**Kick-off: one-channel laboratory syringe pump with touch screen**

Chemistry and biology labs want a bench pump that infuses and withdraws with whatever syringe is at hand, from a slow overnight feed to a quick fill. We plan 1,500 a year.

What it must do:
- Hold one syringe of 10 µL to 60 mL, with a barrel of 6 to 30 mm. A full 60 mL syringe measures 122 mm from the front of its flange to the back of its thumb rest, and its plunger travels 110 mm.
- Push and pull the plunger with 160 N.
- Run from 1 µm/min to 150 mm/min, in steps of 0.2 µm or finer, for days on end.
- Keep the dose within 0.5% over a long stroke.
- Let the user shift the drive by hand to meet a new syringe.
- Raise an alarm if the drive stalls.

Operation and connections:
- A 4.3 inch touch screen, plus real keys for start, pause, stop and jogging with wet gloves.
- 100 to 240 V through an IEC C14 inlet, about 20 W.
- RS485 on a 9-pin D-sub, two inputs and two outputs on a 15-pin D-sub, and a 3.5 mm pedal jack.

Limits:
- 280 mm wide, 230 mm deep over the rear sockets, and 190 mm high with everything raised, without the syringe.
- 4 kg at most.
- Syringes leak and burst. Spilt liquid must not reach live mains parts.

We have a general machine shop and an assembly room. Our usual suppliers cover sheet metal, castings, mouldings, extrusions, springs, heat treatment, plating, painting and circuit boards.

---

**What the brief comes down to**

The 60 mL syringe sets the length and the worst load. The 10 µL syringe sets the step size and the lowest barrel. The working power is tiny: 160 N at 150 mm/min is 0.4 W. Force, stiffness and spills decide the design.

**1. Syringe above the screw, needle over the right end**

The mechanism stands open on the deck of a wedge-shaped housing, with the panel on its 42.5° front. The syringe lies in a 90° groove, 6 mm deep, in a fixed holder. A 6 mm barrel stands 1.2 mm above the groove's edges, so one flat clamp can reach every size. In a 7 mm groove it would stand only 0.2 mm proud, and the post's play would take up most of that.

A motor in line with the screw loses. A 10 mm end plate, 20 mm coupling, 40 mm motor and 13 mm rear shaft need 83 mm behind the end block's inner face, where this layout has 40.5 mm. The pump would be about 287 mm wide, over the limit. The motor therefore hangs under the deck and drives by belt, and the housing is 245 mm wide.

**2. A 1 mm lead, driven 1:1**

A 200-step motor at 32 microsteps gives 1 mm/(200 × 32) = 0.156 µm. A 2 mm lead would give 0.31 µm and miss the target. At 150 rpm the pusher makes 150 mm/min. The lead angle is about 2.4°, so the greased screw holds itself and needs no brake.

**3. Two rods at the screw's height, and long bushes**

A 30 mm barrel puts the plunger's axis 35.7 mm above the screw: 160 N × 35.7 mm = 5.71 N m of tilt. Each bronze bush runs on two lands 26 mm apart. Its tail stands 10 mm out behind the 20 mm pusher and enters the end block at the end of travel.
- The lands carry 5.71/0.026 = 220 N. Bushes flush with the pusher would have lands 16 mm apart and carry 357 N.
- At a friction of 0.12 the lands add 2 × 220 × 0.12 = 53 N, so the nut pushes 213 N.
- At 160 N, each 6 mm rod sees at most 2.9 N m, or 137 MPa. The rods are hardened 420 stainless.

**4. A nut that opens**

A ball nut can't be lifted off its screw, so the user couldn't shift the pusher by hand. A bronze bar crosses the pusher instead, with half a thread in a keyhole. Pushing its button 2 mm frees the screw, and a spring of about 15 N closes it again.

The thread is nearly square, with 5° flanks. Over the 160° that it wraps, they push the nut out with about 6% of the thrust: 13 N at 213 N, and at 248 N about as much as the spring. At a stall they push with about 38 N, and the bar's friction, up to 0.12 × 620 = 74 N, holds the rest. The 15° flanks of a trapezoidal thread would push with about 40 N. The flanks bear on 47 mm², so 4.5 MPa. A short bush beside the nut backs the screw.

**5. Torque against motor**

| | Friction 0.12 | Friction 0.2 |
|---|---|---|
| Force on the nut | 213 N | 248 N |
| Torque at the thread | 0.13 N m | 0.23 N m |
| Drive, rated | 0.28 N m | 0.28 N m |

The thread's mean radius is 3.75 mm. Seal and backing bush add an estimated 0.015 N m. A NEMA 17 stepper of 0.4 N m holding torque is enough. At the drive's peak of 0.38 N m, the nut could see about 620 N at a friction of 0.12, and more with less.

**6. Thrust bearings in the holder**

The syringe's flange pushes on the holder, so the bearing pair that holds the screw sits there too. The loop closes in one block, and the screw is in tension while infusing. In the end block, only 19 mm high with its axis at 10, a 17 mm bearing would leave 0.5 mm of metal above it.

The pair is clamped by a retainer with two M3 screws. At 0.4 N m they hold about 1,300 N together, more than a stall. The left bearing floats, and so do the rods' left ends.

**7. Withdrawing**

Two U-shaped brackets of 3 mm stainless 304 trap the syringe's flange and thumb rest. Their tabs run in shallow guides under thumbscrews, so a loosened bracket can't tip. Bending, then milling the tabs inside, keeps the scatter of the bends out of the fit.

The plunger's bracket is the tighter case. With the tabs taken as hinges and 160 N at the centre, the 12.8 mm high section under its notch sees about 187 MPa, against a yield of about 215.

**8. Clamp**

A plate on a sprung post lifts and swivels. The spring gives 15.5 N at full lift. With its weight central, a 3.2 kg pump would tip over its front feet at about 31 × 74.5/137 = 17 N, so a stiffer spring is ruled out. That is only about a tenth above 15.5 N on an estimate, so the lift must be tried, and the spring softened if the pump tips.

**9. Keeping spills off the mains**

- The bearing pair has a lip seal and an O-ring, and its recess drains on to the deck.
- An aluminium hood, 118 × 98.5 mm, covers the supply, its terminals and the mains connector below the holder's holes. It falls 2° to the front, where its leg leads to vents.
- The base plate's rear edge is set back above the hood.
- An unbroken PET film covers keys and lamps and is bonded to the rim of the flush display.

**10. Housing, electronics and wiring**

The shell is 1 mm steel, bent, with drawn sides. It is earthed and needs no large moulding tool at 1,500 a year. A bought 24 V, 35 W supply covers the 20 W. A slotted disc on the motor's rear shaft reports a stall, and a guard keeps leads off it. Leads to the bottom plate end in plugs, with loops that let the plate down by 80 mm.

**Making**
- Shell, rails, bottom plate, hood, guard and motor bracket: laser cut and bent.
- Housing sides: laser cut, then drawn; welded to the shell and powder coated with it.
- Holder, pusher and end block: milled 6061, with each block's rod and screw bores in one holding; anodised.
- Base plate: laser cut 6061, then drilled, reamed and tapped.
- Rods and clamp post: turned, hardened and ground. Screw: turned, with ground journals.
- Bushes and half nut: phosphor bronze, turned; the nut is threaded while its hole is still whole.
- Bought: motor, belt, pulleys, bearings, seals, display, supply, connectors, crush warning and fasteners.

**Assembly and service**
1. Weld and coat the housing; fit the rear sockets and earth nuts while it is empty.
2. Fit seal, bearing pair and locknut to the screw and clamp them in the holder. Add rods, barrel bracket and stop collar.
3. Put spring and half nut in the pusher; the front guide bush locks the nut in. Grease, then pass rods and screw through.
4. Add floating bearing, pulley and end block; bolt the mechanism through the deck to the base plate.
5. Fit display, keys, overlay and clamp post.
6. Hang the motor, let the belt in through the end block's open face, slide the bracket to tighten it and fit the cover. A belt is changed the same way.
7. Fit the mains inlet and switch. Wire the bottom plate, fit its hood, plug in and close.
8. Stick the crush warning on the pusher, fit the plunger bracket, test the earth, run in, fit the clamp's plate and knob over a syringe and weigh a dose.

**Check against the brief**

Still missing from the model are a stop that is proven to hold a stalled drive, a stronger plunger bracket and a guard for the pusher's gaps. The present collar's trial, and what has to be worked out if it fails, stand under the weak spots.

| Target | Verdict |
|---|---|
| 60 mL syringe, 122 mm and 110 mm travel | Met: 126.5 mm and 116 mm, as long as flange and thumb rest are together no more than 6 mm thick: the two 3 mm brackets share the last 12 mm with them |
| Barrels 6 to 30 mm | 30 mm met: the clamp opens 31.9 mm above the holder, the barrel stands 28.7 mm. Grip on a 6 mm barrel to be tested: it stands 1.2 mm proud, and the post's play takes up a little of that |
| 160 N infusing | Torque met: 0.245 N m against 0.28 N m at a friction of 0.2. Bearing rating to be checked against 248 N and a stall |
| 160 N withdrawing | To be tested: each thumbscrew must clamp with about 270 N at a friction of 0.15. The plunger's bracket must be strengthened first |
| 1 µm/min to 150 mm/min | Met by step size and rated speed; smoothness and days of running to be tested |
| Step 0.2 µm | Met: 0.156 µm |
| Dose within 0.5% | To be tested by weighing |
| Shift by hand | Met: release button |
| Stall alarm | Encoder fitted; to be tested. At 1 µm/min a slot passes only every 50 min: the disc needs more slots, or the buyer must say what delay will do |
| Screen, keys, ports, C14 | Fitted: 4.3 inch, five keys, 9 and 15 pins, 3.5 mm jack, C14. Keys of 17 × 11 mm to be tried with wet gloves |
| About 20 W | To be tested |
| 280 × 230 × 190 mm | Met: 245 × 202 × 164 mm |
| 4 kg | Met by estimate: 3.2 kg, to be weighed |
| Spills off live parts | To be tested |

Weak spots, which stay open:
- Reversal loses an estimated 0.16 mm, so the controller must take up each change of direction, which has yet to be tested.
- There are no limit switches. The user sets the collar and the volume to withdraw, and the collar's grip at a stall is unproven. If it slips, the plunger can break a glass barrel: before release the collar must hold while the drive, freshly greased and at its peak torque, is stalled against it. If it fails, a collar that clamps round the rod must be fitted, the barrel bracket's cut-out widened to clear it and that bracket's strength checked again.
- The gaps beside the pusher are unguarded, and rods and screw lie open to dirt. The gaps can crush a finger: a crush warning on the pusher's top stands between them, and the controller holds the motor's current to what the syringe in use needs. Neither keeps a finger out at 160 N, so a guard, which could also keep dirt off, has to be designed before release.
- The plunger bracket yields at about 160 × 215/187 = 184 N. Limiting the motor's current can't prevent that: what gives 160 N at a friction of 0.2 gives about 280 N at 0.12. It needs a stronger steel, or a thicker plate, which would leave less than 6 mm for the 60 mL syringe's flange and thumb rest.

design.py (build123d, millimetres) builds the pieces and their assembly, and ends with product, the parts list, where each made piece names the folder of its shop programs. Its other words: bodies: what moves as one, the first standing still; joins: how the copies of a body hold; joints: a tree, each at 0 in the pose drawn; after: joints that move first; holds_by: the pair that keeps a setting, or hand, or load; stops: copies that meet at the end of a range; couples: gears, screws, belts and cables; springs: their two ends; cables: drawn only; order: each copy with the way it comes from, and how far; show: about six seconds of the product at work; comes_out: pulls right out; in_place: wound, tied or threaded where it sits; yearly: how many are made in a year; spec: the ratings, loads, sizes and flows of such a product; turn: leaves its place by turning; drives: what moves each axis; tools: tool points with their payload. Part 1 of 3:

FILE: design.py
"""One-channel infuse and withdraw syringe pump with a 4.3 inch touch screen.

x runs along the lead screw toward the needle, y to the rear from the screw's axis, z up from the bench.
"""

import functools
import math

from build123d import *


# ---------------------------------------------------------------- sizes

# Housing: a bent shell with two drawn sides, butt welded and dressed
WIDTH, DEPTH, HEIGHT = 245, 195, 133
SHEET = 1
FOOT_H, LIP_Z, DECK_Z, SLOPE = 5, 20, 85, 42.5
FRONT_Y = -124
REAR_Y = FRONT_Y + DEPTH
BROW_Y = FRONT_Y + (DECK_Z - LIP_Z) / math.tan(math.radians(SLOPE))
CREASE_R, EDGE_R, SIDE_DEPTH = 4, 3, 6
SHELL_W = WIDTH - 2 * SIDE_DEPTH
PANEL = Plane((0, FRONT_Y, LIP_Z), x_dir=(1, 0, 0), z_dir=(0, -math.sin(math.radians(SLOPE)), math.cos(math.radians(SLOPE))))
REAR = Plane((0, REAR_Y, 0), x_dir=(-1, 0, 0), z_dir=(0, 1, 0))  # as seen from behind
CLINCH_HOLE, STANDOFF_D, M3_CLEAR, M4_CLEAR = 4.2, 4.2, 3.4, 4.5

# Bottom plate, its feet, and its rails, whose ends stand past the seams and locate the sides for welding
RAIL_L, RAIL_W, RAIL_H, RAIL_HOLE_Y = SHELL_W + 5, 14, 11, 8.5
RAIL_HOLES_X = (-80, 0, 80)
RAIL_Z = FOOT_H + SHEET
BOTTOM_GAP = 0.3
BOTTOM_W = WIDTH - 2 * (SHEET + BOTTOM_GAP)
BOTTOM_Y0, BOTTOM_Y1 = FRONT_Y + SHEET + BOTTOM_GAP, REAR_Y - SHEET - BOTTOM_GAP
BOTTOM_RIM_H, BOTTOM_RIM_INSET = 8, 17
BOTTOM_SCREWS = [(x, y) for y in (FRONT_Y + SHEET + RAIL_HOLE_Y, REAR_Y - SHEET - RAIL_HOLE_Y) for x in RAIL_HOLES_X]
FOOT_D, FOOT_FLOOR = 18, 2
FEET = [(x, y) for x in (-106, 106) for y in (-101, 50)]
VENT_L, VENT_W, VENT_PITCH, VENT_COUNT = 30, 2.5, 6, 8
VENT_FIELDS = [(-50, -63), (35, -69), (85, -69)]  # the last two drain the hood

# Panel, measured along x and up the slope
OVERLAY_W, OVERLAY_H, OVERLAY_T, OVERLAY_R = 229, 86, 0.28, 1
OVERLAY_AT = (0, 48)
SCREEN_AT = (-1.5, 50.5)
SCREEN_W, SCREEN_H = 96, 56
GLASS_W, GLASS_H, GLASS_PLAY = 104, 63, 0.5  # flush with the sheet; the film is bonded to its rim all round
PANEL_STANDOFF_H, BOARD_T = 6, 1.6
DISPLAY_HOLES = [(x, y) for x in (-48, 48) for y in (-37, 37)]
KEYS_X, KEY_PITCH, KEY_W, KEY_H, KEY_R, KEY_RISE = 81.5, 18, 17, 11, 2, 0.8
JOG_ROW, RUN_ROW = 52, 28
# Each key with the side on which it is round: reverse, forward, start, pause, stop
KEY_FORMS = [(KEYS_X + side * KEY_PITCH / 2, JOG_ROW, side) for side in (-1, 1)] + [(KEYS_X + side * KEY_PITCH, RUN_ROW, side) for side in (-1, 0, 1)]
KEYS = [(x, y) for x, y, _ in KEY_FORMS]
LAMPS = [(58, 16.5), (78, 16.5), (98, 16.5), (98, 73.5)]  # run, pause, stop, power
LAMP_WINDOW, LAMP_RISE = 4, 0.4  # a clear lens embossed in the unbroken film
KEY_HOLE, LAMP_HOLE, KEY_GAP = 5, 4, 0.3  # KEY_GAP: between a key's film and its switch

# Boards
KEY_BOARD_AT, KEY_BOARD_SIZE = (82.5, 44), (58, 70)
KEY_BOARD_POSTS = [(60, 40), (104, 40), (90, 64), (88, 14)]
KEY_BOARD_PLUG = (69, 70)
MAIN_AT, MAIN_SIZE, MAIN_STANDOFF_H = (-55, -57), (100, 70), 8
MAIN_HOLES = [(x, y) for x in (-45, 45) for y in (-30, 30)]
MAIN_Z = FOOT_H + MAIN_STANDOFF_H
# Plugs on the main board: series, ways, place, turn. No two are alike
MAIN_PLUGS = {"supply": ("XH", 2, (44, 17), 90), "motor": ("XH", 4, (-31, 29), 0), "encoder": ("XH", 3, (-15, 29), 0), "pedal": ("PH", 2, (-2, 29), 0),
              "serial": ("PH", 3, (10.5, 29), 0), "control": ("XH", 6, (28, 29), 0), "display": ("PH", 4, (-22, -29), 0), "keys": ("IDC", 10, (43, -10), 90)}
PLUG_PITCH, PLUG_W, PLUG_H = {"XH": 2.5, "PH": 2}, {"XH": 5.8, "PH": 4.5}, {"XH": 10, "PH": 8, "IDC": 14}  # JST XH and PH, and a 2.54 mm box header, mated
BOARD_HOLE, BOARD_R = 3.2, 2
BUS_SWITCH_AT, BUS_WINDOW = (8, 18), 10  # the switch of the RS485 terminator, under the main board, and its window in the bottom plate

# Rear wall, as seen from behind
INLET_AT, INLET_CUT, INLET_SCREW_PITCH, INLET_FLANGE_T = (-58, 62), (27.5, 31.5), 40, 3  # IEC 60320 C14
ROCKER_AT, ROCKER_CUT = (-18, 62), (19.2, 12.9)
DSUBS = {9: ((20, 59), 25, 16.4), 15: ((20, 41), 33.3, 24.7)}  # IEC 60807-3: place, screw pitch, shell width
DSUB_H, DSUB_PLAY, DSUB_FLANGE_T = 7.9, 1, 1
JACK_AT, JACK_HOLE = (20, 25), 6.2
EARTH_POST_AT, EARTH_STUD_AT = (-105, 50), (-32, 27)
LUG_T, LUG_L = 0.8, 15
TAB_SIZE, FLAG_SIZE, FLAG_DROP, FLAG_GRIP = (0.8, 4.8, 6), (4, 14, 7.5), 10, 0.04  # IEC 61210 tabs and their insulated flag receptacles
SADDLE_PAD, SADDLE_T, SADDLE_WINDOW = 13, 1.2, (10.6, 9)
MAINS_SADDLE_AT, SIGNAL_SADDLE_AT = (-80, 24), (6, 15)  # on the rear wall, and under the deck
MOTOR_SADDLE_AT, ENCODER_SADDLE_AT = (-70, -37), (-15, -35)  # under the base plate

# Power supply and its mains connector
SUPPLY_AT, SUPPLY_SIZE = (63, -12), (99, 82, 30)
SUPPLY_HOLES = [(-29, 0), (26, 0)]
SUPPLY_SIDE_HOLES = [(x, -SUPPLY_SIZE[1] / 2, 15) for x in (-31.5, 42.5)]
SUPPLY_THREAD = 4.5
TERMINAL_L, TERMINAL_H, TERMINAL_PITCH = 14, 14, 9.5
CONNECTOR_AT, CONNECTOR_SIZE, CONNECTOR_PLUG_L, CONNECTOR_PITCH = (30, 36), (20, 9, 22), 14, 5
CONNECTOR_HOLES = [(x, 0) for x in (-6, 6)]

# Drip hood: a tray over the supply, its terminals and the mains connector, under all the holder's holes in the deck. It has a rim at the rear
# and at each end, and falls to the front, where its leg leads a spill to the vents
HOOD_X0, HOOD_W, HOOD_D, HOOD_TOP, HOOD_FALL, HOOD_LEG, HOOD_RIM = 0, 118, 98.5, 38, 2, 26, 6  # HOOD_TOP: at its front edge
HOOD_Y0 = SUPPLY_AT[1] - SUPPLY_SIZE[1] / 2 - SHEET
HOOD_SCREWS = [(SUPPLY_AT[0] + x, HOOD_Y0, RAIL_Z + z) for x, _, z in SUPPLY_SIDE_HOLES]
HOOD_HOLES = [(x - HOOD_X0, HOOD_TOP - z) for x, _, z in HOOD_SCREWS]  # along the leg, and down it

# The three blocks
BLOCK_D = 90
AXIS_Z = DECK_Z + 10
END_X, END_L, END_H = -82, 25, 19  # END_X: its inner face
HOLDER_X, HOLDER_L, HOLDER_H = 65, 50, 32  # HOLDER_X: its inner face
PUSHER_X, PUSHER_T, PUSHER_GAP = -21.5, 20, 2  # PUSHER_X: its middle
BLOCK_R, PUSHER_R, LEAD_IN = 2, 3, 0.3
WARNING_W, WARNING_L, WARNING_T = 16, 40, 0.2  # the crush warning on the pusher's top, between the gaps on its two sides
STROKE_BACK, STROKE_FORE, THRUST = 50, 66, 160  # the stroke of 110 and 6 to spare; right back, the pusher takes a full 60 mL syringe
GROOVE_DEPTH = 6  # a barrel of 6 stands 1.2 above it
SPARE_HOLES = [((14, -36), 6.1), ((26, -31), 4)]  # for a second clamp in front
SPARE_DEPTH = 10

# Their fastening and the base plate
END_SCREWS = [(-13, y) for y in (-25, 25)]
END_DOWELS = [(-5, y) for y in (-23, 23)]
HOLDER_SCREWS = [(10, -21), (10, 21), (40, -30), (40, 30)]
HOLDER_DOWELS = [(28, y) for y in (-36, 36)]
BLOCK_SCREWS = [(END_X + x, y) for x, y in END_SCREWS] + [(HOLDER_X + x, y) for x, y in HOLDER_SCREWS]
BLOCK_DOWELS = [(END_X + x, y) for x, y in END_DOWELS] + [(HOLDER_X + x, y) for x, y in HOLDER_DOWELS]
BLOCK_THREAD, DOWEL_D, DOWEL_L, DOWEL_IN = 11.5, 3, 12, 6.5
DOWEL_SEAT = DOWEL_D - 0.03
BASE_T, BASE_R = 5, 4
BASE_X0, BASE_X1, BASE_Y0, BASE_Y1 = END_X - END_L - 4, HOLDER_X + HOLDER_L, -44, 53
BASE_STEP = (-42, 42)  # from here on its rear edge is set back, so that it drips into the hood and not on the mains inlet
BASE_WINDOW_AT, BASE_WINDOW = (10, 0), (92, 54)
BASE_Z = DECK_Z - SHEET - BASE_T

# Rods and bushes
ROD_BORE, ROD_Y = 6, 34
ROD_D = ROD_BORE - 0.03
ROD_IN_END, ROD_IN_HOLDER, ROD_SET_X = 21, 7, 4  # set fast in the holder, free in the end block
ROD_L = HOLDER_X - END_X + ROD_IN_END + ROD_IN_HOLDER
ROD_SET_SCREWS = [(ROD_SET_X, y) for y in (-ROD_Y, ROD_Y)]
BUSH_SEAT, BUSH_FLANGE_D, BUSH_FLANGE_T = 8, 10, 1
BUSH_D = BUSH_SEAT + 0.02  # r6, a light press
# Each bush stands out behind the pusher and runs into the end block; between its two lands it is filled with PTFE grease
BUSH_TAIL, BUSH_TAIL_D, BUSH_RECESS_D, BUSH_LAND, BUSH_GREASE_D = 10, 7.9, 8.6, 5, 6.3
BUSH_L = PUSHER_T + BUSH_TAIL
COLLAR_D, COLLAR_W = 12, 8  # DIN 705 A6, on the rear rod

# Lead screw: 10 degree modified square thread 8 x 1 (Machinery's Handbook), half a lead deep, run in PTFE grease. Its flanks are too steep
# to wedge the half nut out, as a V or trapezoidal thread would. Its thread, journals and bearings
SCREW_D, LEAD, FLANK, ROOT_PLAY, THREAD_FLOOR = 8, 1, 5, 0.1, 0.44
THREAD_DEPTH = LEAD / 2 + ROOT_PLAY
CREST_BREAK = 0.05  # the crests' edges are broken at 45 degrees, on screw and nut
FLANK_H = THREAD_DEPTH - CREST_BREAK
FLANK_RUN = FLANK_H * math.tan(math.radians(FLANK))
SCREW_ROOT = SCREW_D - 2 * THREAD_DEPTH
THREAD_X, THREAD_RUN, THREAD_RUNS = END_X + 2, 7, 20
THREAD_L = THREAD_RUN * THREAD_RUNS * LEAD
NECK_D, RELIEF_L = 6, 3
FLOAT_BEARING, THRUST_BEARING = (5, 13, 4), (6, 17, 6)  # 695, and a 706A pair face to face: bore, outside, width
FLOAT_X = END_X - FLOAT_BEARING[2]
FLOAT_SEAT, PULLEY_SEAT = FLOAT_BEARING[0] + 0.005, FLOAT_BEARING[0] - 0.02  # k5, and a sliding fit
RECESS_DEPTH, RECESS_PLAY = 8, 0.25  # the retainer and its screws lie below the holder's face; the recess is open below, and drains on to the deck
THRUST_NIP = 0.8  # the pair stands so far out of its seat: the retainer, its screws at 0.4 N m, clamps the outer rings and so preloads it
THRUST_X = HOLDER_X + RECESS_DEPTH - THRUST_NIP
THRUST_SEAT_L = 2 * THRUST_BEARING[2] - THRUST_NIP
LOCKNUT_X = THRUST_X + 2 * THRUST_BEARING[2]
SCREW_LEFT, JOURNAL_END, SCREW_RIGHT = END_X - 16.5, LOCKNUT_X - 0.5, LOCKNUT_X + 8
FLAT_R, FLAT_L = 2, 5
END_BORE_DEPTH, LOCKNUT_ROOM_D, LOCKNUT_ROOM_DEPTH = 8, 12.5, 22
RETAINER_L, RETAINER_W, RETAINER_T, RETAINER_R, RETAINER_HOLE, RETAINER_SCREW_Y, RETAINER_THREAD = 34, 19.5, 4, 7, 11, 11.5, 7
# A lip seal in the retainer and an O-ring round the pair, which the retainer squeezes by a fifth, shut the bearings' pocket against spills
SEAL_D, SEAL_W, SEAL_LIP, SEAL_CORD = 12, 3, 0.15, 1  # SEAL_LIP: how far the shaft lifts the lip

# Half nut and its button
CARRIER_BORE, BUTTON_OUT = 12, 9
CARRIER_D = CARRIER_BORE - 0.03
CARRIER_FRONT, CARRIER_REAR, CARRIER_BORE_END = -43, 10, 16
# Its thread is the screw's own, on the screw's axis, and wraps 160 degrees of it: 47 mm2 of flank. Let go on the crests, it drops in within a turn of jogging,
# and the button springs fully out
THREAD_PLAY, KEYHOLE_D, RELEASE = 0.06, 9, 2
NUT_MINOR, NUT_MAJOR, NUT_FLOOR = SCREW_D - LEAD, SCREW_D + 2 * ROOT_PLAY, THREAD_FLOOR + THREAD_PLAY
# A bush beside the nut runs on the screw's crests and backs it, so that it can't bow out of mesh
BACKING_BORE, BACKING_SEAT, BACKING_L, BACKING_FLANGE_D = 8.1, 10, 3.8, 12
BACKING_D = BACKING_SEAT + 0.03  # s6, a press fit
# Its slot rides on the front bush, which keys it, keeps it in and ends its travel both ways
ROD_SLOT_W = 8.2
ROD_SLOT_AT, ROD_SLOT_L = -ROD_Y - RELEASE / 2, BUSH_D + RELEASE
STUD_D, STUD_L, SPIGOT_D, SPIGOT_L = 5, 6, 6.8, 3
M5_RELIEF_D, M5_RELIEF_L, CENTRE_DEPTH = 3.9, 1.5, 2
BUTTON_L, BUTTON_THREAD = CARRIER_FRONT + BLOCK_D / 2 + BUTTON_OUT, STUD_L + 1.2
NUT_SPRING_D, NUT_SPRING_WIRE, NUT_SPRING_L, NUT_SPRING_POCKET = 9, 0.9, 16, 9.5

# Belt drive: GT2, 20 : 20 teeth, 150 long; it leans so that the bracket's slots tighten it
TEETH, BELT_PITCH, BELT_L, BELT_W, BELT_BACK, BELT_LEAN = 20, 2, 150, 6, 0.63, 20
PULLEY_D = TEETH * BELT_PITCH / math.pi - 0.51
CENTRES = (BELT_L - TEETH * BELT_PITCH) / 2
MOTOR_Y, MOTOR_Z = CENTRES * math.sin(math.radians(BELT_LEAN)), AXIS_Z - CENTRES * math.cos(math.radians(BELT_LEAN))
PULLEY_FACE, SCREW_HUB, MOTOR_HUB = 7, 5, 7.5
TEETH_X = SCREW_LEFT + PULLEY_FACE  # where each pulley's hub meets its teeth
PULLEY_SET_X, BELT_X = TEETH_X + SCREW_HUB / 2, TEETH_X - PULLEY_FACE / 2
# The belt's room is open to the end block's outer face, where a finger puts the belt on its pulley; a sunk cover shuts it
BELT_ROOM_L, BELT_ROOM_W, BELT_ROOM_H, BELT_ROOM_R = 19.5, 34, 18, 7.5
COVER_W, COVER_R, COVER_PLAY, COVER_SCREW_Y, COVER_THREAD = 52, 7, 0.25, 21.5, 6
COVER_SCREWS = [(y, BELT_ROOM_H / 2) for y in (-COVER_SCREW_Y, COVER_SCREW_Y)]
# The window in deck and base plate runs on past the screw's end by more than the belt's width, so that the belt hangs through it flat
BELT_WAY, BELT_WINDOW_W, BELT_WINDOW_R, BELT_WINDOW_Y = BELT_W + 1, 18, 5.5, (-13, 19)
BELT_WINDOW_X = SCREW_LEFT - BELT_WAY + BELT_WINDOW_W / 2
MOTOR_X, MOTOR_SIDE, MOTOR_L, MOTOR_HOLES, MOTOR_PILOT, SHAFT_D = END_X + 2, 42.3, 40, 31, 22, 5  # NEMA 17
MOTOR_SHAFT_L, MOTOR_TAIL_L, ROTOR_D, ROTOR_L = 22, 13, 22, 20
BRACKET_T, BRACKET_R = 1.5, 1.5
CRADLE_W, CRADLE_L, CRADLE_BELOW, CRADLE_ADJUST = 68, 71, 22, 6
CRADLE_SLOTS = [(x, y) for x in (9, 27) for y in (-27, 27)]

# Encoder
DISC_X, DISC_D, DISC_T, DISC_SLOTS, DISC_SLOT_R, DISC_SLOT_L, DISC_SLOT_W = MOTOR_X + MOTOR_L + 10, 38, 0.5, 20, 15.5, 4.5, 2
HUB_D, HUB_L, HUB_SPIGOT, HUB_SPIGOT_L, HUB_SCREW_R = 16, 8, 7, 1.5, 5.7
ENCODER_AT, ENCODER_SIZE, ENCODER_STANDOFF_H = (DISC_X + 6, MOTOR_Y), (28, 42), 10
ENCODER_HOLES = [(9, y) for y in (-16, 16)]
ENCODER_PLUG = (9, 0)
ENCODER_Z = BASE_Z - ENCODER_STANDOFF_H
# A guard boxes the disc in from the motor's back to the board, and hangs by two ears on the board's screws; no lead can reach the disc
GUARD_X, GUARD_W, GUARD_L, GUARD_EAR_W, GUARD_EAR_L, GUARD_GAP = DISC_X + 8.5, 44, 18, 8, 11, 0.4  # GUARD_X: the outside of its back
GUARD_TOP = ENCODER_Z - BOARD_T - MOTOR_Z  # above the motor's axis

# Syringe: 20 mL with an eccentric 6% Luer tip (ISO 80369-7) and an 18 gauge needle
BARREL_D, BARREL_BORE, BARREL_L, FLANGE_T, FLANGE_H, FLANGE_W = 21.5, 19.6, 95, 2, 38, 24
TIP_OFFSET, TIP_L, TIP_D, NEEDLE_HUB_L, NEEDLE_D, NEEDLE_L = 4.5, 9, 4.4, 18, 1.2, 38
THUMB_D, PLUNGER_L, PLUNGER_RIB, PISTON_L = 22, 102, 18, 9
SYRINGE_Z = DECK_Z + HOLDER_H + math.sqrt((BARREL_D / 2) ** 2 - GROOVE_DEPTH**2)  # on the groove's two edges

# Flange brackets and their thumbscrews
FITTING_T, FITTING_R = 3, 4
# The tabs are bent close and then milled inside to a sliding fit on the floors of their guides, which stay dry: the thumbscrews seat them without bowing the plate
TAB_STOCK, TAB_FIT = 0.5, 0.02
TAB_T = FITTING_T - TAB_STOCK
TAB_W, TAB_PLAY, TAB_R, TAB_END, TAB_SPARE = 12, 0.2, 3.5, 6.5, 0.8  # TAB_SPARE: how much further it closes on a thinner flange
# Each tab runs in a shallow guide, so that a loosened bracket can't tip; the guide's mouth makes room for the bend
GUIDE_DEPTH, GUIDE_MOUTH_D, GUIDE_MOUTH_IN, GUIDE_MOUTH_L, GUIDE_MOUTH_DEPTH = 1.2, 6, 3, 10, 2.4
GUIDE_Y = BLOCK_D / 2 - GUIDE_DEPTH
TAB_Y = GUIDE_Y + TAB_FIT
PLATE_W = 2 * (TAB_Y - TAB_STOCK - FITTING_R)
PLUNGER_SCREW_AT, PLUNGER_TRAVEL = (3, 27), 6  # x and z from the pusher's middle on the screw's axis
PLUNGER_NOTCH_W, PLUNGER_NOTCH_Z, PLUNGER_LOW_Z, PLUNGER_LOW_W, PLUNGER_EDGE_Z = 27, 112.5, 100.5, 40, 109
BARREL_SCREW_AT, BARREL_TRAVEL = (6, 22.5), 10  # x and z from the foot of the holder's inner face
BARREL_LOW_Z, BARREL_PLAY, NOTCH_PLAY = 86.5, 1.2, 0.6
PUSHER_GUIDE_L, HOLDER_GUIDE_L = PUSHER_T + TAB_R + 1, BARREL_SCREW_AT[0] + BARREL_TRAVEL + TAB_END + 1
THUMB_HEAD_D, THUMB_HEAD_H, THUMB_NECK_D, THUMB_NECK_H, THUMB_SHANK, THUMB_THREAD, THUMB_CHAMFER = 16, 5, 8, 2, 9, 8, 0.6

# Barrel clamp
POST_AT, POST_D, POST_BORE = (14, 36), 6, 6.1
POST_X, POST_Y = HOLDER_X + POST_AT[0], POST_AT[1]
CLAMP_Z = SYRINGE_Z + BARREL_D / 2
CLAMP_W, CLAMP_T, CLAMP_REACH, CLAMP_TAIL, CLAMP_R, SIGHT_D, SIGHT_Y = 21, 2, 40, 12, 3, 10, -24
KNOB_D, KNOB_H, KNOB_NECK_D, KNOB_NECK_H, KNOB_CHAMFER = 21, 8, 10, 5, 0.8
CLAMP_LIFT, POST_STUD_L, POST_TAIL = 12.2, 10, 2
KNOB_THREAD = POST_STUD_L - CLAMP_T + 1.5
CLAMP_SPRING_D, CLAMP_SPRING_WIRE, CLAMP_SPRING_POCKET, CLAMP_SPRING_TOP = 8.4, 0.7, 9.2, DECK_Z + 16
WASHER_T, CLIP_T, CLIP_GROOVE = 1.6, 0.7, 5
SEAT_Z = BASE_Z - CLAMP_LIFT
POST_GROOVE = CLAMP_Z - SEAT_Z + WASHER_T
POST_L = POST_GROOVE + CLIP_T + POST_TAIL

PITCH = {2: 0.4, 3: 0.5, 4: 0.7, 5: 0.8, 6: 1}
ON_FLOOR = (Align.CENTER, Align.CENTER, Align.MIN)
HANGING = (Align.CENTER, Align.CENTER, Align.MAX)
UP, DOWN, LEFT, RIGHT, FORE, AFT = (0, 0, 1), (0, 0, -1), (-1, 0, 0), (1, 0, 0), (0, -1, 0), (0, 1, 0)

# ---------------------------------------------------------------- shared features


def facing(origin, way):
    """The place at origin whose z points along way; its x points down, or to the right if way is upright."""
    return Plane(origin, x_dir=RIGHT if way[2] else DOWN, z_dir=way).location


def turned(*outline):
    """A solid of revolution about z from (radius, z) corners."""
    with BuildPart() as body:
        with BuildSketch(Plane.XZ):
            Polygon(*outline, align=None)
        revolve(axis=Axis.Z)
    return body.part


def drill_point(d):
    return d / 2 / math.tan(math.radians(70))


def tap_drill(size):
    return round(size - PITCH[size], 1)


def pilot_depth(size, depth):
    """A tap drill goes two pitches past the thread."""
    return depth + 2 * PITCH[size]


def bore(d, depth, pointed=False, lead_in=LEAD_IN):
    """The room of a blind hole with a lead-in, from z = 0 down."""
    return turned((0, 0), (d / 2 + lead_in, 0), (d / 2, -lead_in), (d / 2, -depth), (0, -depth - pointed * drill_point(d)))


def reamed(d, depth):
    """The room of a reamed blind hole, whose flat-bottomed pilot goes 0.6 further."""
    pilot = d / 2 - 0.1
    return turned((0, 0), (d / 2 + LEAD_IN, 0), (d / 2, -LEAD_IN), (d / 2, -depth), (pilot, -depth), (pilot, -depth - 0.6), (0, -depth - 0.6))


def through(d, length):
    """The room of a through hole with a lead-in at each end."""
    r = d / 2
    return turned((0, 0), (r + LEAD_IN, 0), (r, -LEAD_IN), (r, LEAD_IN - length), (r + LEAD_IN, -length), (0, -length))


def tapped(size, depth):
    """The room of a blind tapped hole."""
    r, core, deep = size / 2, tap_drill(size) / 2, pilot_depth(size, depth)
    return turned((0, 0), (r + LEAD_IN, 0), (r, -LEAD_IN), (r, -depth), (core, -depth), (core, -deep), (0, -deep - drill_point(2 * core)))


def centre_hole(z):
    """The corners of a 60 degree centre in the lower end of a turned outline."""
    return (0, z + CENTRE_DEPTH), (CENTRE_DEPTH * math.tan(math.radians(30)), z)


def thread(male, size, start, end, pitch=None):
    return {"male": male, "d": size, "pitch": pitch or PITCH[size], "from": list(start), "to": list(end)}


def thread_groove(crest_r, floor, way):
    """One right-handed turn of the thread's groove, so wide at its floor, from +x at z = 0; way is 1 on the screw and -1 in the nut."""
    floor_r = crest_r - way * THREAD_DEPTH
    flank = [(0, floor / 2), *[(FLANK_H + out, floor / 2 + FLANK_RUN + out) for out in (0, CREST_BREAK + 0.1)]]
    with BuildPart() as groove:
        with BuildSketch(Plane.XZ):
            Polygon(*[(floor_r + way * rise, side * z) for side in (-1, 1) for rise, z in flank[::-side]], align=None)
        sweep(path=Edge.make_helix(LEAD, LEAD, floor_r), is_frenet=True)
    return groove.part


def rounded(corners):
    """A face from (x, y) or (x, y, radius) corners."""
    with BuildSketch() as face:
        Polygon(*[c[:2] for c in corners], align=None)
        for x, y, r in (c for c in corners if len(c) == 3):
            fillet(face.vertices().sort_by_distance((x, y, 0))[0], r)
    return face.sketch


def mirrored(half):
    """The corners of an outline that is symmetric about x = 0, from those of its right half."""
    return half + [(-c[0], *c[1:]) for c in reversed(half) if c[0]]


# ---------------------------------------------------------------- housing


def wedge_outline(inset=0, bottom=FOOT_H):
    """The housing's side view in (y, z), inset from the outside."""
    r = CREASE_R - inset
    lip = LIP_Z - inset * math.tan(math.radians(90 - SLOPE) / 2)
    brow = BROW_Y + inset * math.tan(math.radians(SLOPE) / 2)
    return rounded([(FRONT_Y + inset, bottom), (REAR_Y - inset, bottom), (REAR_Y - inset, DECK_Z - inset, r), (brow, DECK_Z - inset, r), (FRONT_Y + inset, lip, r)])


def dsub_outline(width, play=0):
    """The D of a D-sub shell, with its 10 degree sides."""
    w, h = width / 2 + play + 0.4, DSUB_H / 2 + play
    return rounded(mirrored([(w - 2 * h * math.tan(math.radians(10)), -h, 2.5), (w, h, 2.5)]))


def belt_window():
    with BuildSketch() as window:
        with Locations((BELT_WINDOW_X, sum(BELT_WINDOW_Y) / 2)):
            RectangleRounded(BELT_WINDOW_W, BELT_WINDOW_Y[1] - BELT_WINDOW_Y[0], BELT_WINDOW_R)
    return window.sketch


DISPLAY_POSTS = [(SCREEN_AT[0] + x, SCREEN_AT[1] + y) for x, y in DISPLAY_HOLES]
INLET_SCREWS = [(INLET_AT[0] + side * INLET_SCREW_PITCH / 2, INLET_AT[1]) for side in (-1, 1)]
DSUB_SCREWS = [(x + side * pitch / 2, y) for (x, y), pitch, _ in DSUBS.values() for side in (-1, 1)]


def panel_openings():
    with BuildSketch() as openings:
        with Locations(SCREEN_AT):
            RectangleRounded(GLASS_W + 2 * GLASS_PLAY, GLASS_H + 2 * GLASS_PLAY, 1)
        for places, d in ((KEYS, KEY_HOLE), (LAMPS, LAMP_HOLE), (DISPLAY_POSTS + KEY_BOARD_POSTS, STANDOFF_D)):
            with Locations(*places):
                Circle(d / 2)
    return openings.sketch


def deck_openings():
    with BuildSketch() as openings:
        add(belt_window())
        for places, d in ((BLOCK_SCREWS, M4_CLEAR + 0.5), (BLOCK_DOWELS, DOWEL_D + 0.6), ([(POST_X, POST_Y)], CLAMP_SPRING_POCKET + 0.8)):
            with Locations(*places):
                Circle(d / 2)
    return openings.sketch


def rear_openings():
    with BuildSketch() as openings:
        with Locations(INLET_AT):
            RectangleRounded(*INLET_CUT, 2)
        with Locations(ROCKER_AT):
            Rectangle(*ROCKER_CUT)
        for at, _, width in DSUBS.values():
            with Locations(at):
                add(dsub_outline(width, DSUB_PLAY))
        for places, d in ((INLET_SCREWS, CLINCH_HOLE), (DSUB_SCREWS, M3_CLEAR), ([JACK_AT], JACK_HOLE), ([EARTH_POST_AT], M4_CLEAR), ([EARTH_STUD_AT], 4)):
            with Locations(*places):
                Circle(d / 2)
    return openings.sketch


def make_shell():
    with BuildPart() as shell:
        with BuildSketch(Plane.YZ):
            add(wedge_outline())
            add(wedge_outline(SHEET), mode=Mode.SUBTRACT)
        extrude(amount=SHELL_W / 2, both=True)
        for wall, openings in ((PANEL, panel_openings()), (Plane.XY.offset(DECK_Z), deck_openings()), (REAR, rear_openings())):
            with BuildSketch(wall):
                add(openings)
            extrude(amount=SHEET, both=True, mode=Mode.SUBTRACT)
    return shell.part


def side_form(hand, inset=0, bottom=FOOT_H, back=0):
    """The solid that a side is drawn over: the wedge from the seam at z = 0, with its outer edges rounded."""
    with BuildPart() as form:
        with BuildSketch(Plane.XY.offset(-back)):
            add(wedge_outline(inset, bottom))
        extrude(amount=SIDE_DEPTH - inset + back)
        fillet(form.edges().group_by(Axis.Z)[-1].sort_by(Axis.Y)[1:], EDGE_R - inset)
        if hand < 0:
            mirror(about=Plane.YZ, mode=Mode.REPLACE)
    return form.part


def side_panel(hand):
    with BuildPart() as side:
        add(side_form(hand))
        add(side_form(hand, SHEET, FOOT_H - 1, 1), mode=Mode.SUBTRACT)
    return side.part


def make_right_side():
    return side_panel(1)


def make_left_side():
    return side_panel(-1)


def angle_section(long, high, t, r):
    """A bent angle with its outer corner at the origin."""
    return rounded([(0, 0, r + t), (long, 0), (long, t), (t, t, r), (t, high), (0, high)])


def make_bottom_rail():
    with BuildPart() as rail:
        with BuildSketch(Plane.YZ):
            add(angle_section(RAIL_W, RAIL_H, SHEET, SHEET))
        extrude(amount=RAIL_L / 2, both=True)
        with Locations(*[(x, RAIL_HOLE_Y, SHEET) for x in RAIL_HOLES_X]):
            Hole(CLINCH_HOLE / 2)
    return rail.part


MAIN_POSTS = [(MAIN_AT[0] + x, MAIN_AT[1] + y) for x, y in MAIN_HOLES]
SUPPLY_SCREWS = [(at[0] + x, at[1] + y) for at, holes in ((SUPPLY_AT, SUPPLY_HOLES), (CONNECTOR_AT, CONNECTOR_HOLES)) for x, y in holes]


def bottom_floor():
    """The flat of the bottom plate between its two rims."""
    with BuildSketch() as floor:
        with Locations((0, (BOTTOM_Y0 + BOTTOM_Y1) / 2)):
            RectangleRounded(BOTTOM_W - 4 * SHEET, BOTTOM_Y1 - BOTTOM_Y0, 2)
        for places, d in ((BOTTOM_SCREWS, M3_CLEAR + 0.4), (SUPPLY_SCREWS, M3_CLEAR), (FEET, CLINCH_HOLE), (MAIN_POSTS, STANDOFF_D)):
            with Locations(*places):
                Circle(d / 2, mode=Mode.SUBTRACT)
        with Locations(*VENT_FIELDS), GridLocations(VENT_PITCH, 0, VENT_COUNT, 1):
            SlotOverall(VENT_L, VENT_W, rotation=90, mode=Mode.SUBTRACT)
        with Locations(MAIN_AT), Locations(BUS_SWITCH_AT):
            RectangleRounded(BUS_WINDOW, BUS_WINDOW, 1, mode=Mode.SUBTRACT)
    return floor.sketch


def make_bottom_plate():
    with BuildPart() as plate:
        with BuildSketch(Plane.XZ.offset(BOTTOM_RIM_INSET - BOTTOM_Y1)):
            with Locations((-BOTTOM_W / 2, 0)):
                add(angle_section(4 * SHEET, BOTTOM_RIM_H, SHEET, SHEET))
            mirror(about=Plane.YZ)
        extrude(amount=BOTTOM_Y1 - BOTTOM_Y0 - 2 * BOTTOM_RIM_INSET)
        extrude(bottom_floor(), SHEET)
    return plate.part


def make_drip_hood():
    """Origin: the left front corner of the roof's top, which is z = 0."""
    fall, bend = math.radians(HOOD_FALL), 2 * SHEET
    leg, crease = Plane(Rot(90 - HOOD_FALL, 0, 0)), math.tan(math.pi / 4 - fall / 2)
    foot = (-HOOD_LEG * math.sin(fall), -HOOD_LEG * math.cos(fall))
    with BuildPart() as hood:
        # Leg, roof and rear rim
        with BuildSketch(Plane.YZ.offset(bend)):
            add(rounded([foot, (foot[0] + SHEET * math.cos(fall), foot[1] - SHEET * math.sin(fall)), (SHEET * crease, -SHEET, SHEET), (HOOD_D, -SHEET, bend),
                         (HOOD_D, HOOD_RIM - SHEET), (HOOD_D - SHEET, HOOD_RIM - SHEET), (HOOD_D - SHEET, 0, SHEET), (0, 0, bend)]))
        extrude(amount=HOOD_W - 2 * bend)
        # The rims at the ends
        with BuildSketch(Plane.XZ.offset(-bend)):
            with Locations((0, -SHEET)):
                add(angle_section(2 * bend, HOOD_RIM, SHEET, SHEET))
            mirror(about=Plane.YZ.offset(HOOD_W / 2))
        extrude(amount=2 * bend - HOOD_D)
        with Locations(leg), Locations(*[(x, -down) for x, down in HOOD_HOLES]):
            Hole(M3_CLEAR / 2, SHEET)
    return hood.part


def key_outline(side, inset=0):
    """A key's outline, round on the given side."""
    w, h = KEY_W / 2 - inset, KEY_H / 2 - inset
    left, right = (KEY_H / 2 - 0.5 - inset if side == end else KEY_R - inset for end in (-1, 1))
    return rounded([(-w, -h, left), (w, -h, right), (w, h, right), (-w, h, left)])


def key_bosses(lift):
    """The five embossed keys and the four lamps' lenses as solids, standing on z = lift."""
    inset = (OVERLAY_T - lift) * 0.5
    with BuildPart() as bosses:
        for x, y, side in KEY_FORMS:
            for rise in (0, KEY_RISE):
                with BuildSketch(Plane((x, y, lift + rise))):
                    add(key_outline(side, rise * 0.8 + inset))
            loft(ruled=True)
        with Locations(*[(x, y, lift) for x, y in LAMPS]):
            Cone(LAMP_WINDOW / 2 - inset, LAMP_WINDOW / 2 - inset - LAMP_RISE, LAMP_RISE, align=ON_FLOOR)
    return bosses.part


def overlay_film():
    with BuildSketch() as film:
        with Locations(OVERLAY_AT):
            RectangleRounded(OVERLAY_W, OVERLAY_H, OVERLAY_R)
        with Locations(SCREEN_AT):
            RectangleRounded(SCREEN_W, SCREEN_H, 2, mode=Mode.SUBTRACT)
    return film.sketch


def make_overlay():
    with BuildPart() as overlay:
        extrude(overlay_film(), OVERLAY_T)
        add(key_bosses(OVERLAY_T))
        add(key_bosses(0), mode=Mode.SUBTRACT)
    return overlay.part


# ---------------------------------------------------------------- fixed mechanism

CRADLE_SCREWS = [(MOTOR_X + x, MOTOR_Y + y) for x, y in CRADLE_SLOTS]


def base_blank():
    """The base plate's outline with its windows."""
    step_x, step_y = BASE_STEP
    with BuildSketch() as blank:
        add(rounded([(*corner, BASE_R) for corner in ((BASE_X0, BASE_Y0), (BASE_X1, BASE_Y0), (BASE_X1, step_y), BASE_STEP, (step_x, BASE_Y1), (BASE_X0, BASE_Y1))]))
        with Locations(BASE_WINDOW_AT):
            RectangleRounded(*BASE_WINDOW, 2 * BASE_R, mode=Mode.SUBTRACT)
        add(belt_window(), mode=Mode.SUBTRACT)
    return blank.sketch


def make_base_plate():  # ties the two blocks together under the deck
    with BuildPart() as plate:
        extrude(base_blank(), BASE_T)
        for places, d in ((BLOCK_SCREWS, M4_CLEAR), (BLOCK_DOWELS, DOWEL_D), (CRADLE_SCREWS, 3), ([(POST_X, POST_Y)], CLAMP_SPRING_POCKET)):
            with Locations(*[(x, y, BASE_T) for x, y in places]):
                add(bore(d, BASE_T), mode=Mode.SUBTRACT)
    return plate.part


def belt_room():
    """The belt's room in plan; it runs out through the end block's outer face."""
    with BuildSketch() as room:
        with Locations((BELT_ROOM_L - END_L, 0)):
            RectangleRounded(BELT_ROOM_L + BELT_ROOM_R, BELT_ROOM_W, BELT_ROOM_R, align=(Align.MAX, Align.CENTER))
    return room.sketch


def cover_recess():
    """The cover's recess in the end block's outer face; it runs out through the underside."""
    r = COVER_R + COVER_PLAY
    with BuildSketch(Plane.YZ.offset(-END_L)) as recess:
        with Locations((0, BELT_ROOM_H)):
            RectangleRounded(COVER_W + 2 * COVER_PLAY, BELT_ROOM_H + r, r, align=(Align.CENTER, Align.MAX))
    return recess.sketch


def make_end_block():
    """Origin: the foot of the inner face."""
    axis = AXIS_Z - DECK_Z
    with BuildPart() as block:
        Box(END_L, BLOCK_D, END_H, align=(Align.MAX, Align.CENTER, Align.MIN))
        fillet(block.edges().filter_by(Axis.X).group_by(Axis.Z)[-1], BLOCK_R)
        # Seat of the floating bearing; the pulley passes through it
        with Locations(facing((0, 0, axis), RIGHT)):
            add(reamed(FLOAT_BEARING[1], END_BORE_DEPTH - 0.6), mode=Mode.SUBTRACT)
        with Locations(*[facing((0, y, axis), RIGHT) for y in (-ROD_Y, ROD_Y)]):
            add(reamed(ROD_BORE, ROD_IN_END + 0.5), mode=Mode.SUBTRACT)
            add(bore(BUSH_RECESS_D, BUSH_TAIL), mode=Mode.SUBTRACT)
        # Room for the belt, its cover, screws and dowels
        extrude(belt_room(), BELT_ROOM_H, mode=Mode.SUBTRACT)
        extrude(cover_recess(), SHEET, dir=RIGHT, mode=Mode.SUBTRACT)
        with Locations(*[facing((SHEET - END_L, *at), LEFT) for at in COVER_SCREWS]):
            add(tapped(3, COVER_THREAD), mode=Mode.SUBTRACT)
        for places, hole in ((END_SCREWS, tapped(4, BLOCK_THREAD)), (END_DOWELS, reamed(DOWEL_SEAT, DOWEL_IN))):
            with Locations(*[facing((x, y, 0), DOWN) for x, y in places]):
                add(hole, mode=Mode.SUBTRACT)
    return block.part


def make_belt_cover():
    with BuildPart() as cover:
        with BuildSketch():
            add(rounded(mirrored([(COVER_W / 2, COVER_PLAY, 1), (COVER_W / 2, BELT_ROOM_H - COVER_PLAY, COVER_R)])))
            with Locations(*COVER_SCREWS):
                Circle(M3_CLEAR / 2, mode=Mode.SUBTRACT)
        extrude(amount=SHEET)
    return cover.part


def retainer_recess():
    """It runs out through the holder's underside."""
    top, r = AXIS_Z - DECK_Z + RETAINER_W / 2 + RECESS_PLAY, RETAINER_R + RECESS_PLAY
    with BuildSketch(Plane.YZ) as recess:
        with Locations((0, top)):
            RectangleRounded(RETAINER_L + 2 * RECESS_PLAY, top + r, r, align=(Align.CENTER, Align.MAX))
    return recess.sketch


def tab_guide(x, z, side, length):
    """The outlines of a tab's guide and of its mouth, on a block's front or rear face: from the face at x, so far along x."""
    way, plane = math.copysign(1, length), Plane((x, side * BLOCK_D / 2, z), x_dir=RIGHT, z_dir=(0, side, 0))
    with BuildSketch(plane) as guide:
        with Locations(((length - way * GUIDE_MOUTH_D) / 2, 0)):
            RectangleRounded(abs(length) + GUIDE_MOUTH_D, TAB_W + TAB_PLAY, TAB_R)
    with BuildSketch(plane) as mouth:
        with Locations((way * (GUIDE_MOUTH_IN - GUIDE_MOUTH_D / 2), 0)):
            SlotCenterToCenter(GUIDE_MOUTH_L, GUIDE_MOUTH_D, rotation=90)
    return guide.sketch, mouth.sketch


def holder_guide(side):
    return tab_guide(0, BARREL_SCREW_AT[1], side, HOLDER_GUIDE_L)


def pusher_guide(side):
    return tab_guide(PUSHER_T / 2, PLUNGER_SCREW_AT[1], side, -PUSHER_GUIDE_L)


def make_holder():
    """Origin: the foot of the inner face."""
    axis = AXIS_Z - DECK_Z
    with BuildPart() as block:
        with BuildSketch(Plane.YZ):
            add(rounded(mirrored([(BLOCK_D / 2, 0), (BLOCK_D / 2, HOLDER_H, BLOCK_R), (GROOVE_DEPTH, HOLDER_H), (0, HOLDER_H - GROOVE_DEPTH)])))
        extrude(amount=HOLDER_L)
        # Seat of the bearing pair, room for the locknut, the retainer's screws and the rods
        extrude(retainer_recess(), RECESS_DEPTH, dir=RIGHT, mode=Mode.SUBTRACT)
        with Locations(facing((RECESS_DEPTH, 0, axis), LEFT)):
            add(bore(THRUST_BEARING[1], THRUST_SEAT_L), mode=Mode.SUBTRACT)
            add(bore(LOCKNUT_ROOM_D, LOCKNUT_ROOM_DEPTH, pointed=True), mode=Mode.SUBTRACT)
        for x, y, hole in ((RECESS_DEPTH, RETAINER_SCREW_Y, tapped(3, RETAINER_THREAD)), (0, ROD_Y, reamed(ROD_BORE, ROD_IN_HOLDER))):
            with Locations(facing((x, -y, axis), LEFT), facing((x, y, axis), LEFT)):
                add(hole, mode=Mode.SUBTRACT)
        # Guide of the clamp's post, and the pocket of its spring
        with Locations((*POST_AT, HOLDER_H)):
            add(bore(POST_BORE, HOLDER_H), mode=Mode.SUBTRACT)
        for places, hole in (([POST_AT], bore(CLAMP_SPRING_POCKET, CLAMP_SPRING_TOP - DECK_Z)), (HOLDER_SCREWS, tapped(4, BLOCK_THREAD)), (HOLDER_DOWELS, reamed(DOWEL_SEAT, DOWEL_IN)),
                             (ROD_SET_SCREWS, bore(4, axis))):
            with Locations(*[facing((x, y, 0), DOWN) for x, y in places]):
                add(hole, mode=Mode.SUBTRACT)
        for at, d in SPARE_HOLES:
            with Locations((*at, HOLDER_H)):
                add(bore(d, SPARE_DEPTH, pointed=True), mode=Mode.SUBTRACT)
        for side in (-1, 1):
            for outline, depth in zip(holder_guide(side), (GUIDE_DEPTH, GUIDE_MOUTH_DEPTH)):
                extrude(outline, -depth, mode=Mode.SUBTRACT)
            with Locations(facing((BARREL_SCREW_AT[0], side * GUIDE_Y, BARREL_SCREW_AT[1]), (0, side, 0))):
                add(tapped(4, THUMB_THREAD), mode=Mode.SUBTRACT)
    return block.part


def make_guide_rod():
    with BuildPart() as rod:
        Cylinder(ROD_D / 2, ROD_L, align=ON_FLOOR)
        chamfer(rod.edges().filter_by(GeomType.CIRCLE), 0.5)
    return rod.part


def make_stop_collar():
    with BuildPart() as collar:
        Cylinder(COLLAR_D / 2, COLLAR_W)
        chamfer(collar.edges().filter_by(GeomType.CIRCLE), 0.5)
        with Locations((0, 0, COLLAR_W / 2)):
            add(through(ROD_BORE, COLLAR_W), mode=Mode.SUBTRACT)
        with Locations(facing((0, 0, 0), LEFT)):
            Cylinder(2, COLLAR_D, align=ON_FLOOR, mode=Mode.SUBTRACT)
    return collar.part


def retainer_blank():
    with BuildSketch() as blank:
        RectangleRounded(RETAINER_W, RETAINER_L, RETAINER_R)
        Circle(RETAINER_HOLE / 2, mode=Mode.SUBTRACT)
        with GridLocations(0, 2 * RETAINER_SCREW_Y, 1, 2):
            Circle(M3_CLEAR / 2, mode=Mode.SUBTRACT)
    return blank.sketch


def make_bearing_retainer():  # clamps the outer rings only, and seats the lip seal
    with BuildPart() as retainer:
        extrude(retainer_blank(), RETAINER_T)
        with Locations(facing((0, 0, 0), DOWN)):
            add(bore(SEAL_D, SEAL_W), mode=Mode.SUBTRACT)
    return retainer.part


@functools.cache
def make_lead_screw():
    """Along z, which is the product's x; the thread starts at z = 0."""
    left, step, shoulder, collar, seat, right = (x - THREAD_X for x in (SCREW_LEFT, FLOAT_X, END_X, THRUST_X, JOURNAL_END, SCREW_RIGHT))
    small, large, neck, relief = PULLEY_SEAT / 2, THRUST_BEARING[0] / 2, NECK_D / 2, THREAD_L + RELIEF_L
    # A short run of thread, whose wall is then repeated from end to end
    with BuildPart() as run:
        Cylinder(SCREW_D / 2, THREAD_RUN * LEAD, align=ON_FLOOR, rotation=(0, 0, 90))
        with Locations(*[(0, 0, k * LEAD) for k in range(-1, THREAD_RUN + 1)]):
            add(thread_groove(SCREW_D / 2, THREAD_FLOOR, 1), mode=Mode.SUBTRACT)
    first, last = run.faces().filter_by(GeomType.PLANE).sort_by(Axis.Z)
    wall = run.faces().filter_by(GeomType.PLANE, reverse=True)
    runs = [(0, 0, k * THREAD_RUN * LEAD) for k in range(THREAD_RUNS)]
    with BuildPart() as screw:
        add(turned(*centre_hole(left), (small - 0.4, left), (small, left + 0.4), (small, step), (FLOAT_SEAT / 2, step), (FLOAT_SEAT / 2, shoulder), (neck, shoulder), (neck, 0), (0, 0)))
        with Locations((FLAT_R, 0, PULLEY_SET_X - THREAD_X)):
            Box(SHAFT_D, SHAFT_D, FLAT_L, align=(Align.MIN, Align.CENTER, Align.CENTER), mode=Mode.SUBTRACT)
        add(turned((0, THREAD_L), (neck, THREAD_L), (neck, relief), (SCREW_D / 2, relief), (SCREW_D / 2, collar - 2 * LEAD_IN), (SCREW_D / 2 - LEAD_IN, collar), (large, collar),
                   (large, seat - 0.3), (large - 0.3, seat), (M5_RELIEF_D / 2, seat), (M5_RELIEF_D / 2, seat + M5_RELIEF_L), (2.5, seat + M5_RELIEF_L), (2.5, right - 0.5), (2, right), (0, right)))
        add(Solid(Shell([first, last.translate(runs[-1]), *[face.translate(at, transform=True) for at in runs for face in wall]])))
    return screw.part


# ---------------------------------------------------------------- pusher


def pusher_outline():
    return rounded(mirrored([(BLOCK_D / 2, DECK_Z + PUSHER_GAP - AXIS_Z, 1), (BLOCK_D / 2, HEIGHT - AXIS_Z, PUSHER_R)]))

def make_pusher():
    """Origin: its middle on the screw's axis."""
    with BuildPart() as block:
        with BuildSketch(Plane.YZ):
            add(pusher_outline())
        extrude(amount=PUSHER_T / 2, both=True)
        for y, d in ((0, BACKING_SEAT), (-ROD_Y, BUSH_SEAT), (ROD_Y, BUSH_SEAT)):
            with Locations(facing((PUSHER_T / 2, y, 0), RIGHT)):
                add(through(d, PUSHER_T), mode=Mode.SUBTRACT)
        # Cross bore of the half nut, and the pocket of its spring
        with Locations(facing((0, -BLOCK_D / 2, 0), FORE)):
            add(reamed(CARRIER_BORE, BLOCK_D / 2 + CARRIER_BORE_END), mode=Mode.SUBTRACT)
            add(bore(NUT_SPRING_POCKET, BLOCK_D / 2 + CARRIER_REAR + NUT_SPRING_L), mode=Mode.SUBTRACT)
        for side in (-1, 1):
            for outline, depth in zip(pusher_guide(side), (GUIDE_DEPTH, GUIDE_MOUTH_DEPTH)):
                extrude(outline, -depth, mode=Mode.SUBTRACT)
            with Locations(facing((PLUNGER_SCREW_AT[0], side * GUIDE_Y, PLUNGER_SCREW_AT[1]), (0, side, 0))):
                add(tapped(4, THUMB_THREAD), mode=Mode.SUBTRACT)
    return block.part


def make_guide_bush():
    """Origin: under its flange."""
    r, tail, flange, first, last = BUSH_D / 2, BUSH_TAIL_D / 2, BUSH_FLANGE_D / 2, BUSH_LAND - BUSH_L, BUSH_FLANGE_T - BUSH_LAND
    with BuildPart() as bush:
        add(turned((0, -BUSH_L), (tail - 0.3, -BUSH_L), (tail, 0.3 - BUSH_L), (tail, -PUSHER_T), (r, 0.5 - PUSHER_T), (r, 0), (flange, 0), (flange, BUSH_FLANGE_T), (0, BUSH_FLANGE_T)))
        with Locations((0, 0, BUSH_FLANGE_T)):
            add(through(ROD_BORE, BUSH_L + BUSH_FLANGE_T), mode=Mode.SUBTRACT)
        add(turned((0, first), (ROD_BORE / 2, first), (BUSH_GREASE_D / 2, first + 1), (BUSH_GREASE_D / 2, last - 1), (ROD_BORE / 2, last), (0, last)), mode=Mode.SUBTRACT)
    return bush.part


def make_backing_bush():
    """Origin: under its flange."""
    r, flange = BACKING_D / 2, BACKING_FLANGE_D / 2
    with BuildPart() as bush:
        add(turned((0, -BACKING_L), (r - 0.2, -BACKING_L), (r, 0.4 - BACKING_L), (r, 0), (flange, 0), (flange, BUSH_FLANGE_T), (0, BUSH_FLANGE_T)))
        with Locations((0, 0, BUSH_FLANGE_T)):
            add(through(BACKING_BORE, BACKING_L + BUSH_FLANGE_T), mode=Mode.SUBTRACT)
    return bush.part


# The nut's groove lies half a lead from the screw's
NUT_PHASE = (THREAD_X - PUSHER_X + LEAD / 2) % LEAD


@functools.cache
def make_half_nut():  # a bar across the pusher; pushed back, it lifts its thread off the screw
    r, stud, tip, end = CARRIER_D / 2, STUD_D / 2, CARRIER_FRONT - STUD_L, CARRIER_REAR + SPIGOT_L
    across = facing((0, 0, 0), RIGHT)
    with BuildPart() as nut:
        with Locations(facing((0, 0, 0), AFT)):
            add(turned(*centre_hole(tip), (stud - 0.5, tip), (stud, tip + 0.5), (stud, CARRIER_FRONT - M5_RELIEF_L), (M5_RELIEF_D / 2, CARRIER_FRONT - M5_RELIEF_L),
                       (M5_RELIEF_D / 2, CARRIER_FRONT), (r - 0.5, CARRIER_FRONT), (r, CARRIER_FRONT + 0.5), (r, CARRIER_REAR - 0.5),
                       (r - 0.5, CARRIER_REAR), (SPIGOT_D / 2, CARRIER_REAR), (SPIGOT_D / 2, end - 0.5), (SPIGOT_D / 2 - 0.5, end), (0, end)))
        with BuildSketch(Plane.YZ):
            for y, d in ((0, NUT_MINOR), (-RELEASE, KEYHOLE_D)):
                with Locations((y, 0)):
                    Circle(d / 2)
            with Locations((ROD_SLOT_AT, 0)):
                SlotOverall(ROD_SLOT_L, ROD_SLOT_W)
        extrude(amount=CARRIER_D, both=True, mode=Mode.SUBTRACT)
        with Locations(*[across * Pos(0, 0, NUT_PHASE + k * LEAD) * Rot(0, 0, -90) * Pos(0, 0, -LEAD / 4) for k in range(-7, 7)]):
            add(thread_groove(NUT_MINOR / 2, NUT_FLOOR, -1), mode=Mode.SUBTRACT)
    return nut.part


def make_release_button():
    with BuildPart() as button:
        Cylinder(CARRIER_D / 2, BUTTON_L, align=HANGING)
        chamfer(button.edges().filter_by(GeomType.CIRCLE), 0.5)
        add(tapped(STUD_D, BUTTON_THREAD), mode=Mode.SUBTRACT)
    return button.part


def coil_spring(outer, wire, length):
    with BuildPart() as spring:
        Cylinder(outer / 2, length, align=ON_FLOOR)
        Hole(outer / 2 - wire)
    return spring.part


def make_nut_spring():
    return coil_spring(NUT_SPRING_D, NUT_SPRING_WIRE, NUT_SPRING_L)


# ---------------------------------------------------------------- syringe fittings


def plunger_plate():
    """The plunger bracket's plate in (y, z), about its tabs' height."""
    z = AXIS_Z + PLUNGER_SCREW_AT[1]
    half, notch = PLATE_W / 2, PLUNGER_NOTCH_W / 2
    return rounded(mirrored([(PLUNGER_LOW_W / 2, PLUNGER_LOW_Z - z, 6), (half, PLUNGER_EDGE_Z - z, 3), (half, HEIGHT - z, 3), (notch, HEIGHT - z, 1.5),
                             (notch, PLUNGER_NOTCH_Z + notch - z, 4), (0, PLUNGER_NOTCH_Z - z, 2)]))


def barrel_plate():
    """The barrel bracket's plate in (y, z), about its tabs' height; it stands clear of the screw, the rods and the parked collar."""
    z = DECK_Z + BARREL_SCREW_AT[1]
    half, top, notch, axis = PLATE_W / 2, DECK_Z + HOLDER_H - z, GROOVE_DEPTH + NOTCH_PLAY, AXIS_Z - z
    rod, collar = ROD_BORE + 2 * BARREL_PLAY, COLLAR_D + 2 * BARREL_PLAY
    with BuildSketch() as plate:
        add(rounded(mirrored([(half, BARREL_LOW_Z - z, 2), (half, top, 2), (notch, top, 2), (0, top - notch, 2.5)])))
        with Locations((0, axis)):
            Circle(SCREW_D / 2 + BARREL_PLAY, mode=Mode.SUBTRACT)
        with Locations((-ROD_Y - rod / 2, axis)):
            SlotCenterToCenter(rod, rod, mode=Mode.SUBTRACT)
        with Locations((ROD_Y, axis - collar / 2)):
            SlotCenterToCenter(collar, collar, rotation=90, mode=Mode.SUBTRACT)
    return plate.sketch


def tab_face(screw, travel):
    """The flat of a tab in (distance from the plate, z)."""
    end = screw + travel + TAB_END
    return rounded([(FITTING_R, -TAB_W / 2), (end, -TAB_W / 2, TAB_R), (end, TAB_W / 2, TAB_R), (FITTING_R, TAB_W / 2)])


def tab_slot(screw, travel):
    """The slot for the tab's thumbscrew."""
    with BuildSketch() as slot:
        with Locations((screw + (travel - TAB_SPARE) / 2, 0)):
            SlotOverall(travel + TAB_SPARE + 4, M4_CLEAR)
    return slot.sketch


def flange_bracket(plate, screw, travel):
    """A plate whose gripping face is x = 0, with a slotted tab toward +x on each side."""
    inner, outer, end = -TAB_Y, -TAB_Y - TAB_T, FITTING_R + 1
    root = 1 - PLATE_W / 2
    with BuildPart() as bracket:
        with BuildSketch(Plane.XY.offset(-TAB_W / 2)):
            add(rounded([(-FITTING_T, outer, FITTING_R + FITTING_T), (end, outer), (end, inner), (0, inner, FITTING_R), (0, root), (-FITTING_T, root)]))
        extrude(amount=TAB_W)
        with BuildSketch(Plane.XZ.offset(TAB_Y)):
            add(tab_face(screw, travel))
            add(tab_slot(screw, travel), mode=Mode.SUBTRACT)
        extrude(amount=TAB_T)
        mirror(about=Plane.XZ)
        with BuildSketch(Plane.YZ):
            add(plate)
        extrude(amount=-FITTING_T)
    return bracket.part


PLUNGER_TAB = (FLANGE_T + PUSHER_T / 2 - PLUNGER_SCREW_AT[0], PLUNGER_TRAVEL)
BARREL_TAB = (FLANGE_T + BARREL_SCREW_AT[0], BARREL_TRAVEL)


def make_plunger_bracket():
    return flange_bracket(plunger_plate(), *PLUNGER_TAB)


def make_barrel_bracket():
    return flange_bracket(barrel_plate(), *BARREL_TAB)


def make_thumbscrew():
    r, neck, top = THUMB_HEAD_D / 2, THUMB_NECK_D / 2, THUMB_NECK_H + THUMB_HEAD_H
    with BuildPart() as screw:
        add(turned((0, -THUMB_SHANK), (1.5, -THUMB_SHANK), (2, 0.5 - THUMB_SHANK), (2, 0), (neck, 0), (neck, THUMB_NECK_H), (r, THUMB_NECK_H), (r, top), (0, top)))
        chamfer([e for e in screw.edges().filter_by(GeomType.CIRCLE) if e.radius == r], THUMB_CHAMFER)
    return screw.part


def make_clamp_post():
    """Origin: the shoulder under the plate."""
    r = POST_D / 2
    with BuildPart() as post:
        add(turned((0, -POST_L), (r - 0.5, -POST_L), (r, 0.5 - POST_L), (r, 0), (2, 0), (2, POST_STUD_L - 0.5), (1.5, POST_STUD_L), (0, POST_STUD_L)))
        with BuildSketch(Plane.XY.offset(-POST_GROOVE)):  # for a DIN 6799 clip
            Circle(r)
            Circle(CLIP_GROOVE / 2, mode=Mode.SUBTRACT)
        extrude(amount=-CLIP_T - 0.05, mode=Mode.SUBTRACT)
    return post.part


def make_clamp_plate():
    with BuildPart() as plate:
        with BuildSketch():
            with Locations((0, (CLAMP_TAIL - CLAMP_REACH) / 2)):
                RectangleRounded(CLAMP_W, CLAMP_TAIL + CLAMP_REACH, CLAMP_R)
            Circle(2.1, mode=Mode.SUBTRACT)
            with Locations((0, SIGHT_Y)):
                Circle(SIGHT_D / 2, mode=Mode.SUBTRACT)
        extrude(amount=CLAMP_T)
    return plate.part
